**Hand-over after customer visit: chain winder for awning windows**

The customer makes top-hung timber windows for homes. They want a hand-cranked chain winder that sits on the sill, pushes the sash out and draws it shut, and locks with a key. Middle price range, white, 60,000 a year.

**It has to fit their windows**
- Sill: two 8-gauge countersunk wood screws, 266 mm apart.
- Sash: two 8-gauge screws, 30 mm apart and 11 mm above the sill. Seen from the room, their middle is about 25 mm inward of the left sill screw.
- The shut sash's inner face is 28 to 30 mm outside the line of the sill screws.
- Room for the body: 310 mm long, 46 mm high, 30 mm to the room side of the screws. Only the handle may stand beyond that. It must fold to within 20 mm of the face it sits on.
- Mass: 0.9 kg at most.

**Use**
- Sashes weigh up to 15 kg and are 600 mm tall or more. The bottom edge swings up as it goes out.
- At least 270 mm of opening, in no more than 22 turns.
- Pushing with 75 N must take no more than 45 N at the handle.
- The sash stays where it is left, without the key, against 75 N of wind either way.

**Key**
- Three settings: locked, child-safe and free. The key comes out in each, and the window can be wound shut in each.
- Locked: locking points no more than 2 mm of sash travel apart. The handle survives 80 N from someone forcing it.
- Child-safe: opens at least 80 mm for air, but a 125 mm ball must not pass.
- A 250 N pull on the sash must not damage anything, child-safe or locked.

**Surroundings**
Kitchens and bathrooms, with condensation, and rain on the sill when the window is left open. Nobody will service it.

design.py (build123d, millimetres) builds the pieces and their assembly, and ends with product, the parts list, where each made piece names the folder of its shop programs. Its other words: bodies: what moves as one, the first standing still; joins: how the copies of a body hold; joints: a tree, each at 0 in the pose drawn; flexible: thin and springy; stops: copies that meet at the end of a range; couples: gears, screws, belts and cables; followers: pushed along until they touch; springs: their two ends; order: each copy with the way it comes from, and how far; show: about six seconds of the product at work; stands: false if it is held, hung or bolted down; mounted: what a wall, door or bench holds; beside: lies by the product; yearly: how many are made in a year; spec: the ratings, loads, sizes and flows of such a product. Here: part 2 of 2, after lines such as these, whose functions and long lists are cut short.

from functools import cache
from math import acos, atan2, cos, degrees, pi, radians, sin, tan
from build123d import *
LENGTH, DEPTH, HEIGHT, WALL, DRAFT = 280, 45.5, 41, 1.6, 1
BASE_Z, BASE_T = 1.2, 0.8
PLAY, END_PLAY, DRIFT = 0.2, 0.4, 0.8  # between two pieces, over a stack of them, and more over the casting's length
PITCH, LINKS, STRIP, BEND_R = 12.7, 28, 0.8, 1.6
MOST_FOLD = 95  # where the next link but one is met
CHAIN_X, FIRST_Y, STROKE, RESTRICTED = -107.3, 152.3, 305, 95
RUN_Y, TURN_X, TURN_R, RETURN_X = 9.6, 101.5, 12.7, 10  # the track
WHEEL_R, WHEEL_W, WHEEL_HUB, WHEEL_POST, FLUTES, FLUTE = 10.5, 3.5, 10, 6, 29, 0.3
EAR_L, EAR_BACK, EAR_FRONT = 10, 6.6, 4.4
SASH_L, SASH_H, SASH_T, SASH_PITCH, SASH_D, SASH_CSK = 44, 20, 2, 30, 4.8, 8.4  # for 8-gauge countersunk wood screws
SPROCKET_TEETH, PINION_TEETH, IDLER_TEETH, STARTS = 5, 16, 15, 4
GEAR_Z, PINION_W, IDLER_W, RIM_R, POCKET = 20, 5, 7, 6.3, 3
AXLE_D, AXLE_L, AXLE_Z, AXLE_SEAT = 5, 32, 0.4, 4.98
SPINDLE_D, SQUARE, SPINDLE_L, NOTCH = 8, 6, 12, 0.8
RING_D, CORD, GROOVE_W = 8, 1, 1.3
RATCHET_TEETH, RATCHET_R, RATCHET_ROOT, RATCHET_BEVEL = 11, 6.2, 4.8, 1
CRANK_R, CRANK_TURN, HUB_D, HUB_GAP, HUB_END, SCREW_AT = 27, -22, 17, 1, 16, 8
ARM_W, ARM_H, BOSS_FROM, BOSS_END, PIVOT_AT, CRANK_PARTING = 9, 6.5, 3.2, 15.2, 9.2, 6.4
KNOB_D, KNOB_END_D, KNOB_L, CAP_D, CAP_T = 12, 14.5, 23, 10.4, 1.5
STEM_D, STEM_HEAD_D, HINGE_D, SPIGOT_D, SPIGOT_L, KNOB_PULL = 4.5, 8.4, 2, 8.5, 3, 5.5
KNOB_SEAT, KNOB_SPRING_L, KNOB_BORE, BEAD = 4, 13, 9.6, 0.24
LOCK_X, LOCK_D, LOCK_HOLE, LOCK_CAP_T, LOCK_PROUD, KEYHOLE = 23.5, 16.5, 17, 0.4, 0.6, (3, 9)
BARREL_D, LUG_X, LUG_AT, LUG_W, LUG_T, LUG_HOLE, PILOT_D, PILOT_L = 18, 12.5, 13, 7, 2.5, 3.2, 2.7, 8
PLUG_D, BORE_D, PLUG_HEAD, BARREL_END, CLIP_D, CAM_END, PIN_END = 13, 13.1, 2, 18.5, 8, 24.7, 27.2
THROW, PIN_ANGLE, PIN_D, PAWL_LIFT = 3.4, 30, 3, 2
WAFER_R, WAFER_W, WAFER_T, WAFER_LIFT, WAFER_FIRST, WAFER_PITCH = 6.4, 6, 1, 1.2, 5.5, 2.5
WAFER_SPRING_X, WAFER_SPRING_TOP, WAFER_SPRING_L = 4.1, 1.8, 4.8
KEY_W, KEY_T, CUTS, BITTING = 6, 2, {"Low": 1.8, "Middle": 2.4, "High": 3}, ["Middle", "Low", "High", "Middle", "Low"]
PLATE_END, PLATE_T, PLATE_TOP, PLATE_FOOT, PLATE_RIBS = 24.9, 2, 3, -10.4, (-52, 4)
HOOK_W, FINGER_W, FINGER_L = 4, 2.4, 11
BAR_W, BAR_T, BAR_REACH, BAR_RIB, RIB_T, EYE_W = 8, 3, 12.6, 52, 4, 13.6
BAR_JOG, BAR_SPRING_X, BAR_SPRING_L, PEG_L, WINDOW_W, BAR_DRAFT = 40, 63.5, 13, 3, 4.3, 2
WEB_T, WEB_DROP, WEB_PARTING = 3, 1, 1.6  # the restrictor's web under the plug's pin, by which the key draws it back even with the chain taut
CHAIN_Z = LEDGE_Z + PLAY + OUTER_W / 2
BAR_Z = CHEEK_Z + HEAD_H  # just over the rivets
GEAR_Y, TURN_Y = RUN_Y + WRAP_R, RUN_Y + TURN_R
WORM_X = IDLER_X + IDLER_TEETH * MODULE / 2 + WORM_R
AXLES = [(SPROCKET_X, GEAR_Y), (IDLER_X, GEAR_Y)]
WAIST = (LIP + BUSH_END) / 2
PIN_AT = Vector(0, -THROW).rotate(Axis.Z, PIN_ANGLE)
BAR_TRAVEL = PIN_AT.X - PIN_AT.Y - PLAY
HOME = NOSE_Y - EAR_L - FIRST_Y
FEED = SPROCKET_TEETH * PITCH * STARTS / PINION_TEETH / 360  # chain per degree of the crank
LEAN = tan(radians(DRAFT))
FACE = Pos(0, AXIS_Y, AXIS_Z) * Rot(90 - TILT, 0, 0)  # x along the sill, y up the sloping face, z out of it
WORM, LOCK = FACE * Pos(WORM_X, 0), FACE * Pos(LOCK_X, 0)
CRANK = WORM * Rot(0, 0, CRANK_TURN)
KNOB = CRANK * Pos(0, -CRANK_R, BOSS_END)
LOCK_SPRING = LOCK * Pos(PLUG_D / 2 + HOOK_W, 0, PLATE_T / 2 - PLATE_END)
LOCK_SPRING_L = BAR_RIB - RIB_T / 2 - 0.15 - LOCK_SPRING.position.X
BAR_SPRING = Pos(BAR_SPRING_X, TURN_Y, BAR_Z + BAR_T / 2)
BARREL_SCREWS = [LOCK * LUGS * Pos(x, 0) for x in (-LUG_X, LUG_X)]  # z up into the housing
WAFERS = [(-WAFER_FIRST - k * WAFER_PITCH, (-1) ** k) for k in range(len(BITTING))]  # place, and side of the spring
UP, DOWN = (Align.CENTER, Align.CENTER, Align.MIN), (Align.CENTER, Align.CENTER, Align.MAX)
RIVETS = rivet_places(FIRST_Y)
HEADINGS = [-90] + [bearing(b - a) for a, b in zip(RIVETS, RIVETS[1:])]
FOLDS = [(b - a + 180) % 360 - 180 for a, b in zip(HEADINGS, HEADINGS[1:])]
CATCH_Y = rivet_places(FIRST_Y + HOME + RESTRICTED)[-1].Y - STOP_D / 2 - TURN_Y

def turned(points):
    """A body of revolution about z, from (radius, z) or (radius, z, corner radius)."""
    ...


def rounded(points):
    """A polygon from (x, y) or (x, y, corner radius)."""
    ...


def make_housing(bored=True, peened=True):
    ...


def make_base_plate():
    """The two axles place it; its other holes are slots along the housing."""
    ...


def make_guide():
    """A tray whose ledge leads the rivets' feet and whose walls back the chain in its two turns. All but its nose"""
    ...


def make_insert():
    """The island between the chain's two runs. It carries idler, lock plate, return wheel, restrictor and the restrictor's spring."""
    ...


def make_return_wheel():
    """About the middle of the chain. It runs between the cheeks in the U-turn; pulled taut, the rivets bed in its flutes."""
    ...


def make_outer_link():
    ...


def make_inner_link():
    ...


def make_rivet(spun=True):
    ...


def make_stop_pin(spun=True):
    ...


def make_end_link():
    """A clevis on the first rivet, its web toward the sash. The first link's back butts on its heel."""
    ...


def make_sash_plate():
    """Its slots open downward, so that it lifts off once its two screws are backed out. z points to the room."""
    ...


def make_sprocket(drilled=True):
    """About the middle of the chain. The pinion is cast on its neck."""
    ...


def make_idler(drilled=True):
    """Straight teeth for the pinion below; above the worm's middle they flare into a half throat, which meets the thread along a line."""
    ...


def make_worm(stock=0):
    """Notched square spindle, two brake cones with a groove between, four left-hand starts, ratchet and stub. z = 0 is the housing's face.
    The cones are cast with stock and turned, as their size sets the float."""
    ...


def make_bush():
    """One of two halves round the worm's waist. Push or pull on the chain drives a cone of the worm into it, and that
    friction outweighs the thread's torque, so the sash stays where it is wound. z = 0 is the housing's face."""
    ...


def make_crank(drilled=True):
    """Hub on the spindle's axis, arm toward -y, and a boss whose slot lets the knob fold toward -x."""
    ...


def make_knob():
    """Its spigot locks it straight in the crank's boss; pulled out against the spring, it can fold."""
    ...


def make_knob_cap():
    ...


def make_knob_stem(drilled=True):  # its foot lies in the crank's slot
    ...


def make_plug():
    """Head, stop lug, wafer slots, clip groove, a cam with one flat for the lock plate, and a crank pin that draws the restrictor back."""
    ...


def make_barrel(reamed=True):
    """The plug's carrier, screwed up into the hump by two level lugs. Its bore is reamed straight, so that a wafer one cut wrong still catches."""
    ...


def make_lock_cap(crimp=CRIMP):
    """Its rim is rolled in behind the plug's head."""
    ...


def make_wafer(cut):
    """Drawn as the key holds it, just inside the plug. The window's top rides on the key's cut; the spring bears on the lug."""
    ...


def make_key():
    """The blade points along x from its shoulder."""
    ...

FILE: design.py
def make_lock_plate():
    """About the plug's axis: a finger for the spring, a hook round the cam, and the pawl at the far end."""
    r, pawl = PLUG_D / 2, WORM_X - LOCK_X + RATCHET_R + 0.45
    end, finger, under = r + HOOK_W, FINGER_W / 2, -r - END_PLAY
    with BuildPart() as plate:
        with BuildSketch():
            add(rounded([(end, PLATE_FOOT, 1), (end, -finger, 0.3), (end + FINGER_L, -finger, 1), (end + FINGER_L, finger, 1), (end, finger, 0.3),
                         (end, PLATE_TOP, 0.8), (r, PLATE_TOP, 0.8), (r, under, 1), (-r - 3, under, 1), (-r - 3, PLATE_TOP, 1),
                         (pawl + 2.3, PLATE_TOP, 0.8), (pawl + 2.3, 0, 0.5), (pawl, 0, 0.2), (pawl + 1.8, -1.8, 1), (pawl + 1.8, PLATE_FOOT, 0.5)]))
            with Locations(((PLATE_RIBS[0] + PLATE_RIBS[1]) / 2 - LOCK_X, (PLATE_TOP + PLATE_FOOT) / 2)):
                SlotOverall(42, 5.4, mode=Mode.SUBTRACT)
        extrude(amount=PLATE_T)
    return plate.part


def make_restrictor():
    """A sprung bar whose tip stands in the stop pin's way at the U-turn. The plug's pin draws it back by its prong;
    winding in, the stop pin rides up its ramp, so the window shuts in every mode. Its eye passes the load to the wheel's post."""
    prong, start, eye = LOCK_X + PIN_AT.X - PIN_D / 2 - PLAY, BAR_JOG - TURN_X, EYE_W / 2
    front, back, half = TURN_Y + 3, TURN_Y + 7.5, BAR_W / 2
    with BuildPart() as bar:
        with Locations((prong, front, BAR_Z)):
            Box(3, back - front, 4.5, align=(Align.MAX, Align.MIN, Align.MIN))
        with Locations((prong - 3, front, BAR_Z + BAR_T)):
            Box(BAR_JOG + 9 - prong, back - front, BAR_T + WEB_PARTING, align=(Align.MIN, Align.MIN, Align.MAX))
        extrude(bar.faces().sort_by(Axis.Z)[0], amount=WEB_DROP + WEB_T - WEB_PARTING, taper=BAR_DRAFT)
        with BuildSketch(Plane.XY.offset(BAR_Z - WEB_DROP)):  # room for the pin
            with Locations((prong, front)):
                Rectangle(2 * THROW + BAR_TRAVEL, back - front, align=Align.MIN)
        extrude(amount=10, taper=-DRAFT, mode=Mode.SUBTRACT)
        with Locations(LOCK * Pos(0, 0, -PLATE_END - 0.5)):
            Box(2 * (BAR_JOG - LOCK_X), 30, 10, align=UP, mode=Mode.SUBTRACT)
        with BuildSketch(Plane.XY.offset(BAR_Z)):
            with Locations((TURN_X, TURN_Y)):
                add(rounded([(start, -half, 0.5), (-eye - 3, -half, 3), (-3, -eye, 3), (BAR_REACH - eye, -eye, 2), (BAR_REACH, 0, 1), (BAR_REACH, CATCH_Y, 0.5),
                             (eye + 1, CATCH_Y, 0.8), (eye - 0.5, eye, 1), (-3, eye, 3), (-eye - 3, half, 3), (start, half)]))
        extrude(amount=BAR_T, taper=DRAFT)
        with BuildSketch(Plane.XY.offset(BAR_Z)):  # eye, and window for the spring
            with Locations((TURN_X + BAR_TRAVEL / 2, TURN_Y)):
                SlotCenterToCenter(BAR_TRAVEL, WHEEL_POST + 2 * BAR_Z * LEAN + PLAY)
            with Locations((BAR_SPRING_X - PEG_L, TURN_Y)):
                Rectangle(PEG_L + BAR_SPRING_L, WINDOW_W, align=(Align.MIN, Align.CENTER))
        extrude(amount=BAR_T, taper=-BAR_DRAFT, mode=Mode.SUBTRACT)
    return bar.part


def make_tube(outer, bore, length):
    """A coil spring at its fitted length, or a spring pin"""
    return turned([(bore / 2, 0), (outer / 2, 0), (outer / 2, length), (bore / 2, length)])


def make_dowel(d, length):
    with BuildPart() as dowel:
        Cylinder(d / 2, length, align=UP)
        chamfer(dowel.edges().filter_by(GeomType.CIRCLE), d / 10)
    return dowel.part


def make_o_ring():
    with BuildPart() as ring:
        Torus((RING_D + CORD) / 2, CORD / 2)
    return ring.part


def make_set_screw():
    with BuildPart() as screw:
        add(turned([(0, 0), (2.5, 0), (2.5, -5.4), (1.9, -6), (0, -6)]))
        with BuildSketch():
            RegularPolygon(1.25, 6, major_radius=False)
        extrude(amount=-2.3, mode=Mode.SUBTRACT)
    return screw.part


def make_tapping_screw():
    return turned([(0, 2.4), (1.8, 2.4), (2.75, 1.4), (2.75, 0), (1.45, 0), (1.45, -7.2), (0.3, -9.5), (0, -9.5)])


def make_clip():
    with BuildPart() as clip:
        with BuildSketch():
            Circle(CLIP_D)
            Circle(CLIP_D / 2, mode=Mode.SUBTRACT)
            Rectangle(CLIP_D, CLIP_D - 1, align=(Align.MIN, Align.CENTER), mode=Mode.SUBTRACT)
        extrude(amount=1)
    return clip.part


# Coil springs: wire, outer diameter, active coils, free length, fitted length
COILS = {"Knob spring": (0.6, 6.6, 7, 19, KNOB_SPRING_L), "Lock spring": (0.45, 4.6, 12, 24, LOCK_SPRING_L),
         "Restrictor spring": (0.3, 4, 12, 22, BAR_SPRING_L), "Wafer spring": (0.18, 2, 6, 6, WAFER_SPRING_L)}


def make_spring(name):
    wire, outer, coils, free, fitted = COILS[name]
    return make_tube(outer, outer - 2 * wire, fitted)


if __name__ == "__main__":
    inner_link, outer_link, rivet, axle, bush = make_inner_link(), make_outer_link(), make_rivet(), make_dowel(AXLE_D, AXLE_L), make_bush()
    screw, wafer_spring, wafers = make_tapping_screw(), make_spring("Wafer spring"), {name: make_wafer(cut) for name, cut in CUTS.items()}
    joints = [Pos(place.X, place.Y, CHAIN_Z) for place in RIVETS]
    slots = [LOCK * Pos(0, -WAFER_LIFT, z) * Rot(0, 90 - 90 * side, 0) for z, side in WAFERS]

    assembly = Compound(children=[
        Location() * make_housing(),  # Housing-1
        Pos(0, 0, BASE_Z) * make_base_plate(),  # Base plate-1
        Location() * make_guide(),  # Chain guide-1
        Location() * make_insert(),  # Insert-1
        *[Pos(x, y, AXLE_Z) * axle for x, y in AXLES],  # Axle
        Pos(*AXLES[0], CHAIN_Z) * make_sprocket(),  # Sprocket-1
        Pos(TURN_X, TURN_Y, CHAIN_Z) * make_return_wheel(),  # Return wheel-1
        Pos(*AXLES[1], GEAR_Z) * make_idler(),  # Idler-1
        CRANK * make_worm(),  # Worm-1
        *[WORM * Rot(0, 0, angle) * bush for angle in (-90, 90)],  # Bush
        WORM * Pos(0, 0, -WAIST) * make_o_ring(),  # O-ring-1
        CRANK * make_crank(),  # Crank-1
        CRANK * Pos(0, SQUARE / 2 - NOTCH + 6, SCREW_AT) * Rot(-90, 0, 0) * make_set_screw(),  # Set screw-1
        CRANK * Pos(0, 4.5 - CRANK_R, PIVOT_AT) * Rot(90, 0, 0) * make_tube(HINGE_D, HINGE_D - 0.8, 10),  # Hinge pin-1
        KNOB * make_knob_stem(),  # Knob stem-1
        KNOB * Pos(0, 0, KNOB_SEAT) * make_spring("Knob spring"),  # Knob spring-1
        KNOB * make_knob(),  # Knob-1
        KNOB * Pos(0, 0, KNOB_L - 1) * make_knob_cap(),  # Knob cap-1
        *[joints[k] * Rot(0, 0, HEADINGS[k + 1]) * inner_link for k in range(0, LINKS, 2)],  # Inner link
        *[joints[k] * Rot(0, 0, HEADINGS[k + 1]) * outer_link for k in range(1, LINKS, 2)],  # Outer link
        *[place * rivet for place in joints[:-1]],  # Rivet
        joints[-1] * make_stop_pin(),  # Stop pin-1
        joints[0] * make_end_link(),  # End link-1
        Pos(CHAIN_X + (EAR_FRONT - EAR_BACK) / 2, FIRST_Y + EAR_L + SASH_T, BASE_Z + SASH_H / 2) * Rot(90, 0, 0) * make_sash_plate(),  # Sash plate-1
        LOCK * make_barrel(),  # Lock barrel-1
        *[place * Pos(0, 0, -LUG_T) * Rot(180, 0, 0) * screw for place in BARREL_SCREWS],  # Barrel screw
        LOCK * make_plug(),  # Lock plug-1
        LOCK * make_lock_cap(),  # Lock cap-1
        *[slot * wafers["Low"] for slot, name in zip(slots, BITTING) if name == "Low"],  # Low wafer
        *[slot * wafers["Middle"] for slot, name in zip(slots, BITTING) if name == "Middle"],  # Middle wafer
        *[slot * wafers["High"] for slot, name in zip(slots, BITTING) if name == "High"],  # High wafer
        *[LOCK * Pos(side * WAFER_SPRING_X, WAFER_SPRING_TOP, z) * Rot(90, 0, 0) * wafer_spring for z, side in WAFERS],  # Wafer spring
        LOCK * Pos(0, 0, -BARREL_END - 1.1) * Rot(0, 0, 90) * make_clip(),  # Plug clip-1
        LOCK * Pos(0, 0, -PLATE_END) * make_lock_plate(),  # Lock plate-1
        LOCK_SPRING * Rot(0, 90, 0) * make_spring("Lock spring"),  # Lock spring-1
        Location() * make_restrictor(),  # Restrictor-1
        BAR_SPRING * Rot(0, 90, 0) * make_spring("Restrictor spring"),  # Restrictor spring-1
        Pos(LENGTH / 2 + 22, DEPTH / 2, 0) * Rot(0, 0, 90) * make_key(),  # Key-1
    ])


def made(name, material, finish, **more):
    return {name: {"folder": name.lower().replace(" ", "_"), "material": material, "finish": finish, **more}}


def point(place, x=0, y=0, z=0):
    return list((place * Pos(x, y, z)).position)


def way(place, x=0, y=0, z=0):
    return list((place * Pos(x, y, z)).position - place.position)


def joint(name, kind, on, moves, at, axis, span=None, **more):
    return {"name": name, "type": kind, "on": on, "moves": moves, "at": at, "axis": axis, **({"range": span} if span else {}), **more}


def put(copies, source, travel, **more):
    return {"put": copies if isinstance(copies, list) else [copies], "from": source, "travel": travel, **more}


STAINLESS, WHITE, ABOVE, BELOW, OUT = "stainless steel 304", "#ececf0", [0, 0, 1], [0, 0, -1], way(FACE, z=1)
LINK_NAMES = ["End link-1"] + [f"{'Outer' if k % 2 else 'Inner'} link-{k // 2 + 1}" for k in range(LINKS)]
PIN_NAMES = [f"Rivet-{k + 1}" for k in range(LINKS)] + ["Stop pin-1"]
WAFER_NAMES = [f"{name} wafer-{BITTING[:k + 1].count(name)}" for k, name in enumerate(BITTING)]
WAFER_SPRINGS = [f"Wafer spring-{k + 1}" for k in range(len(WAFERS))]
STAKED = {k: PIN_NAMES[max(k - 1, 0):k + 1] for k in range(0, LINKS + 1, 2)}  # the rivets that each outer link holds
KEY_IN = {name: WAFER_LIFT for name in WAFER_NAMES}
SHUT = -2520  # the crank's angle, a whole number of ratchet teeth, with the sash drawn in

product = {
    "name": "Key-lockable window chain winder",
    "yearly": 60000,
    "pieces": {
        **made("Housing", "zinc", f"{WHITE} paint", set=True),
        **made("Crank", "zinc", f"{WHITE} paint", threads=[{"male": False, "d": 5, "pitch": 0.8, "from": [0, HUB_D / 2, SCREW_AT], "to": [0, SQUARE / 2, SCREW_AT]}]),
        **{k: v for name in ("Worm", "Idler", "Sprocket", "Lock barrel", "Lock plug", "Restrictor") for k, v in made(name, "zinc", "zinc").items()},
        # The links and the sash plate are of quarter-hard strip, the pins and the stem of hard-drawn wire
        **{k: v for name in ("Base plate", "Inner link", "Outer link", "End link", "Sash plate", "Knob stem", *COILS) for k, v in made(name, STAINLESS, "stainless steel").items()},
        **{k: v for name in CUTS for k, v in made(f"{name} wafer", "brass C260", "brass").items()},
        **made("Lock plate", "stainless steel 420", "stainless steel"),
        **made("Rivet", STAINLESS, "stainless steel", set=True),
        **made("Stop pin", STAINLESS, "stainless steel", set=True),
        **made("Lock cap", STAINLESS, "blackened steel", set=True),
        **made("Key", "brass C260", "nickel"),
        **made("Chain guide", "PA6-GF30", "black plastic"),
        **made("Insert", "PA6-GF30", "black plastic"),
        **made("Knob", "acetal (POM)", f"{WHITE} plastic"),
        **made("Knob cap", "acetal (POM)", f"{WHITE} plastic"),
        **made("Return wheel", "PA6-GF30", "black plastic"),
        **made("Bush", "sintered bronze", "bronze"),
        "Axle": {"bought": f"stainless dowel pin ISO 2338 {AXLE_D} m6 x {AXLE_L}", "material": STAINLESS, "finish": "stainless steel"},
        "Hinge pin": {"bought": f"spring pin ISO 8752 {HINGE_D} x 10", "material": STAINLESS, "finish": "stainless steel"},
        "Set screw": {"bought": "ISO4026 M5x6", "finish": "stainless steel"},  # with a locking patch
        "Barrel screw": {"bought": "TAPPING 2.9x9.5"},
        "O-ring": {"bought": f"ORING {RING_D}x{CORD}", "material": "rubber NBR"},  # its drag holds the crank while the chain has no load
        "Plug clip": {"bought": f"DIN6799 {CLIP_D}", "flexible": True},
    },
    "bodies": {
        "frame": ["Housing-1"],
        "crank": ["Worm-1", "O-ring-1", "Crank-1", "Set screw-1", "Hinge pin-1"],
        "stem": ["Knob stem-1", "Knob spring-1"],
        "knob": ["Knob-1", "Knob cap-1"],
        "idler": ["Idler-1"],
        "sprocket": ["Sprocket-1"],
        "wheel": ["Return wheel-1"],
        "plug": ["Lock plug-1", "Lock cap-1", "Plug clip-1", *WAFER_SPRINGS],
        "pawl": ["Lock plate-1"],
        "restrictor": ["Restrictor-1"],
        **{name: [name] for name in WAFER_NAMES},
        **{f"link {k}": [name, *STAKED.get(k, [])] + ["Sash plate-1"] * (k == 0) for k, name in enumerate(LINK_NAMES)},
    },
    "joins": [
        ["Housing-1", "Base plate-1", "stake"], ["Housing-1", "Bush-1", "stake"], ["Housing-1", "Bush-2", "stake"],
        ["Axle-1", "Housing-1", "press"], ["Axle-2", "Housing-1", "press"],
        ["Hinge pin-1", "Crank-1", "press"], ["Knob cap-1", "Knob-1", "snap"], ["Lock cap-1", "Lock plug-1", "crimp"],
        ["End link-1", "Sash plate-1", "weld"],  # a laser seam along each ear
        *[[pin, LINK_NAMES[k], "stake"] for k, pins in STAKED.items() for pin in pins],
    ],
    "joints": [
        # This is the free range. With the key at 0 the restrictor stops it opening past RESTRICTED, and at 90 the pawl lets it only close
        joint("crank", "hinge", "frame", "crank", point(WORM), way(FACE, z=-1), [HOME / FEED, (HOME + STROKE) / FEED],
              after={**KEY_IN, "lock": -90}, holds_by=["O-ring-1", "Bush-1"]),
        joint("idler", "hinge", "frame", "idler", [*AXLES[1], GEAR_Z], ABOVE),
        joint("sprocket", "hinge", "frame", "sprocket", [*AXLES[0], CHAIN_Z], ABOVE),
        joint("wheel", "hinge", "frame", "wheel", [TURN_X, TURN_Y, CHAIN_Z], ABOVE),
        # On a window the chain's end rises with the sash, each joint tilting up to 1.8 degrees on its rivet
        joint("chain", "slide", "frame", "link 0", [CHAIN_X, DEPTH, CHAIN_Z], [0, 1, 0], [HOME, HOME + STROKE]),
        # Under push each joint goes a fifth of a degree past straight, which keeps the backs butted
        *[joint(f"link {k + 1}", "hinge", f"link {k}", f"link {k + 1}", [RIVETS[k].X, RIVETS[k].Y, CHAIN_Z], ABOVE, [-fold, MOST_FOLD - fold], limp=True)
          for k, fold in enumerate(FOLDS)],
        joint("fold", "hinge", "crank", "stem", point(CRANK, 0, -CRANK_R, PIVOT_AT), way(CRANK, y=-1), [0, 90],
              after={"knob.slide": KNOB_PULL}, holds_by=["Knob-1", "Crank-1"]),
        joint("knob", "turn-slide", "stem", "knob", point(KNOB), OUT, [0, KNOB_PULL]),
        joint("lock", "hinge", "frame", "plug", point(LOCK), OUT, [-90, 90], after=KEY_IN, holds_by=[WAFER_NAMES[0], "Lock barrel-1"]),
        *[joint(name, "slide", "plug", name, point(LOCK, z=z), way(FACE, y=1), [0, WAFER_LIFT + KEY_W / 2 - CUTS["Low"]]) for name, (z, side) in zip(WAFER_NAMES, WAFERS)],
        joint("pawl", "slide", "frame", "pawl", point(LOCK_SPRING), [1, 0, 0], [-PAWL_LIFT, 0]),
        joint("restrictor", "slide", "frame", "restrictor", [TURN_X, TURN_Y, BAR_Z], [1, 0, 0], [-BAR_TRAVEL, 0]),
    ],
    "stops": [
        {"joint": "crank", "at": HOME / FEED, "between": ["Sash plate-1", "Chain guide-1"]},  # on a window the sash meets its seal first
        {"joint": "crank", "at": (HOME + STROKE) / FEED, "between": ["Stop pin-1", "Housing-1"]},
        {"joint": "restrictor", "at": 0, "between": ["Restrictor-1", "Housing-1"]},
        *[{"joint": "lock", "at": end, "between": ["Lock plug-1", "Lock barrel-1"]} for end in (-90, 90)],
    ],
    "couples": [
        {"follows": "idler", "drive": "crank", "ratio": STARTS / IDLER_TEETH, "between": ["Idler-1", "Worm-1"]},
        {"follows": "sprocket", "drive": "idler", "ratio": -IDLER_TEETH / PINION_TEETH, "between": ["Sprocket-1", "Idler-1"]},
        {"follows": "chain", "drive": "sprocket", "ratio": -SPROCKET_TEETH * PITCH / 360, "between": ["Rivet-12", "Sprocket-1"]},  # each rivet in its turn
    ],
    "followers": [
        {"joint": "pawl", "between": ["Lock plate-1", "Lock plug-1"], "toward": -1},  # locked, it also rides over the ratchet
        {"joint": "restrictor", "between": ["Restrictor-1", "Lock plug-1"], "toward": 1},  # winding in, the stop pin also pushes it back
        # No spring or weight moves the links: they run between the guide's ledge and the insert
        *[{"joint": f"link {k + 1}", "between": [PIN_NAMES[k + 1], "Chain guide-1"], "toward": -1} for k in range(LINKS)],
    ],
    "springs": [
        {"copy": "Knob spring-1", "from": ["knob", point(KNOB, z=KNOB_SEAT)], "to": ["stem", point(KNOB, z=KNOB_SEAT + KNOB_SPRING_L)]},
        {"copy": "Lock spring-1", "from": ["pawl", point(LOCK_SPRING)], "to": ["frame", point(LOCK_SPRING, LOCK_SPRING_L)]},
        {"copy": "Restrictor spring-1", "from": ["frame", point(BAR_SPRING)], "to": ["restrictor", point(BAR_SPRING, BAR_SPRING_L)]},
        *[{"copy": spring, "from": ["plug", point(LOCK, side * WAFER_SPRING_X, WAFER_SPRING_TOP, z)],
           "to": [name, point(LOCK, side * WAFER_SPRING_X, WAFER_SPRING_TOP - WAFER_SPRING_L, z)]} for spring, name, (z, side) in zip(WAFER_SPRINGS, WAFER_NAMES, WAFERS)],
    ],
    "order": [
        {"group": "chain", "steps": [  # it is riveted straight, and then bent round sprocket and wheel
            {"put": ["Sash plate-1"]},
            *[put(name, way(Rot(0, 0, heading), x=1), 12) for name, heading in zip(LINK_NAMES, HEADINGS)],
            put(PIN_NAMES, ABOVE, 22),
            put("Sprocket-1", [1, 1, 0], 25), put("Return wheel-1", [-1, 1, 0], 25)]},
        {"group": "track", "steps": [  # built upright and greased, with the rivets' feet in sight
            {"put": ["Base plate-1"]}, put("Chain guide-1", ABOVE, 5), put("Insert-1", ABOVE, 15), put("@chain", ABOVE, 22)]},
        {"group": "spindle", "steps": [  # waist, thread and stub are greased
            {"put": ["Worm-1"]}, put("O-ring-1", OUT, 18), put("Bush-1", [1, 0, 0], 10), put("Bush-2", [-1, 0, 0], 10)]},
        {"group": "cylinder", "steps": [
            {"put": ["Lock plug-1"]}, put("Lock cap-1", OUT, 5), put(WAFER_SPRINGS, way(FACE, y=-1), 12), put(WAFER_NAMES, way(FACE, y=-1), 15)]},
        {"group": "knob", "steps": [{"put": ["Knob-1"]}, put("Knob spring-1", OUT, 22), put("Knob stem-1", OUT, 35)]},
        {"group": "handle", "steps": [{"put": ["Crank-1"]}, put("@knob", OUT, 12), put("Hinge pin-1", way(CRANK, y=-1), 12), put("Knob cap-1", OUT, 6)]},
        {"group": "pawl", "steps": [{"put": ["Lock plate-1"]}, put("Lock spring-1", [1, 0, 0], 14)]},
        {"put": ["Housing-1"]},
        put("Lock barrel-1", BELOW, 42),
        put(["Barrel screw-1", "Barrel screw-2"], BELOW, 35),
        put("@cylinder", OUT, 32),
        put("Plug clip-1", way(FACE, y=-1), 20),
        put("@spindle", OUT, 32),  # pressed in to the shoulder, then staked
        {"put": ["Idler-1"], "path": [[-0.6, 0, 0], [0, 0, -28]]},
        put(["Axle-1", "Axle-2"], BELOW, 36),
        put("@pawl", BELOW, 25),
        put("Restrictor-1", BELOW, 22),  # its tip, eye and sides are greased
        put("Restrictor spring-1", BELOW, 20),
        put("@track", BELOW, 30),  # the housing is lowered over it; springs and throat keep its own pieces in
        put("@handle", OUT, 15),
        put("Set screw-1", way(CRANK, y=1), 8),
        put("Key-1", ABOVE, 5),
    ],
    "show": [
        {"move": KEY_IN, "seconds": 0.1},
        {"move": {"lock": -90}, "seconds": 0.5},
        {"move": {"crank": 1440}, "seconds": 1},
        {"move": {"crank": SHUT}, "seconds": 2.5},
        {"move": {"lock": 90}, "seconds": 0.5},
        {"move": {"lock": 0}, "seconds": 0.4},
        {"move": {"crank": (HOME + RESTRICTED) / FEED}, "seconds": 1.4},
        {"move": {"knob.slide": KNOB_PULL}, "seconds": 0.2},
        {"move": {"fold": 90}, "seconds": 0.5},
        {"move": {"knob.slide": KNOB_D / 2 + PLAY + SPIGOT_L + PIVOT_AT - BOSS_END}, "seconds": 0.2},
    ],
    "stands": False,
    "mounted": ["Housing-1"],  # the sash plate is screwed to the moving sash
    "beside": ["Key-1"],
    "spec": {
        "grams": 800,
        "mates": [["Housing-1", "holes 266"], ["Sash plate-1", "holes 30"]],
        "work": [{"drive": "crank", "by": "hand", "out": "chain", "travel": STROKE, "newtons": 75}],
        "loads": [{"on": "Sash plate-1", "newtons": 250, "way": [0, 1, 0]}, {"joint": "crank", "newtons": 80}],
    },
}
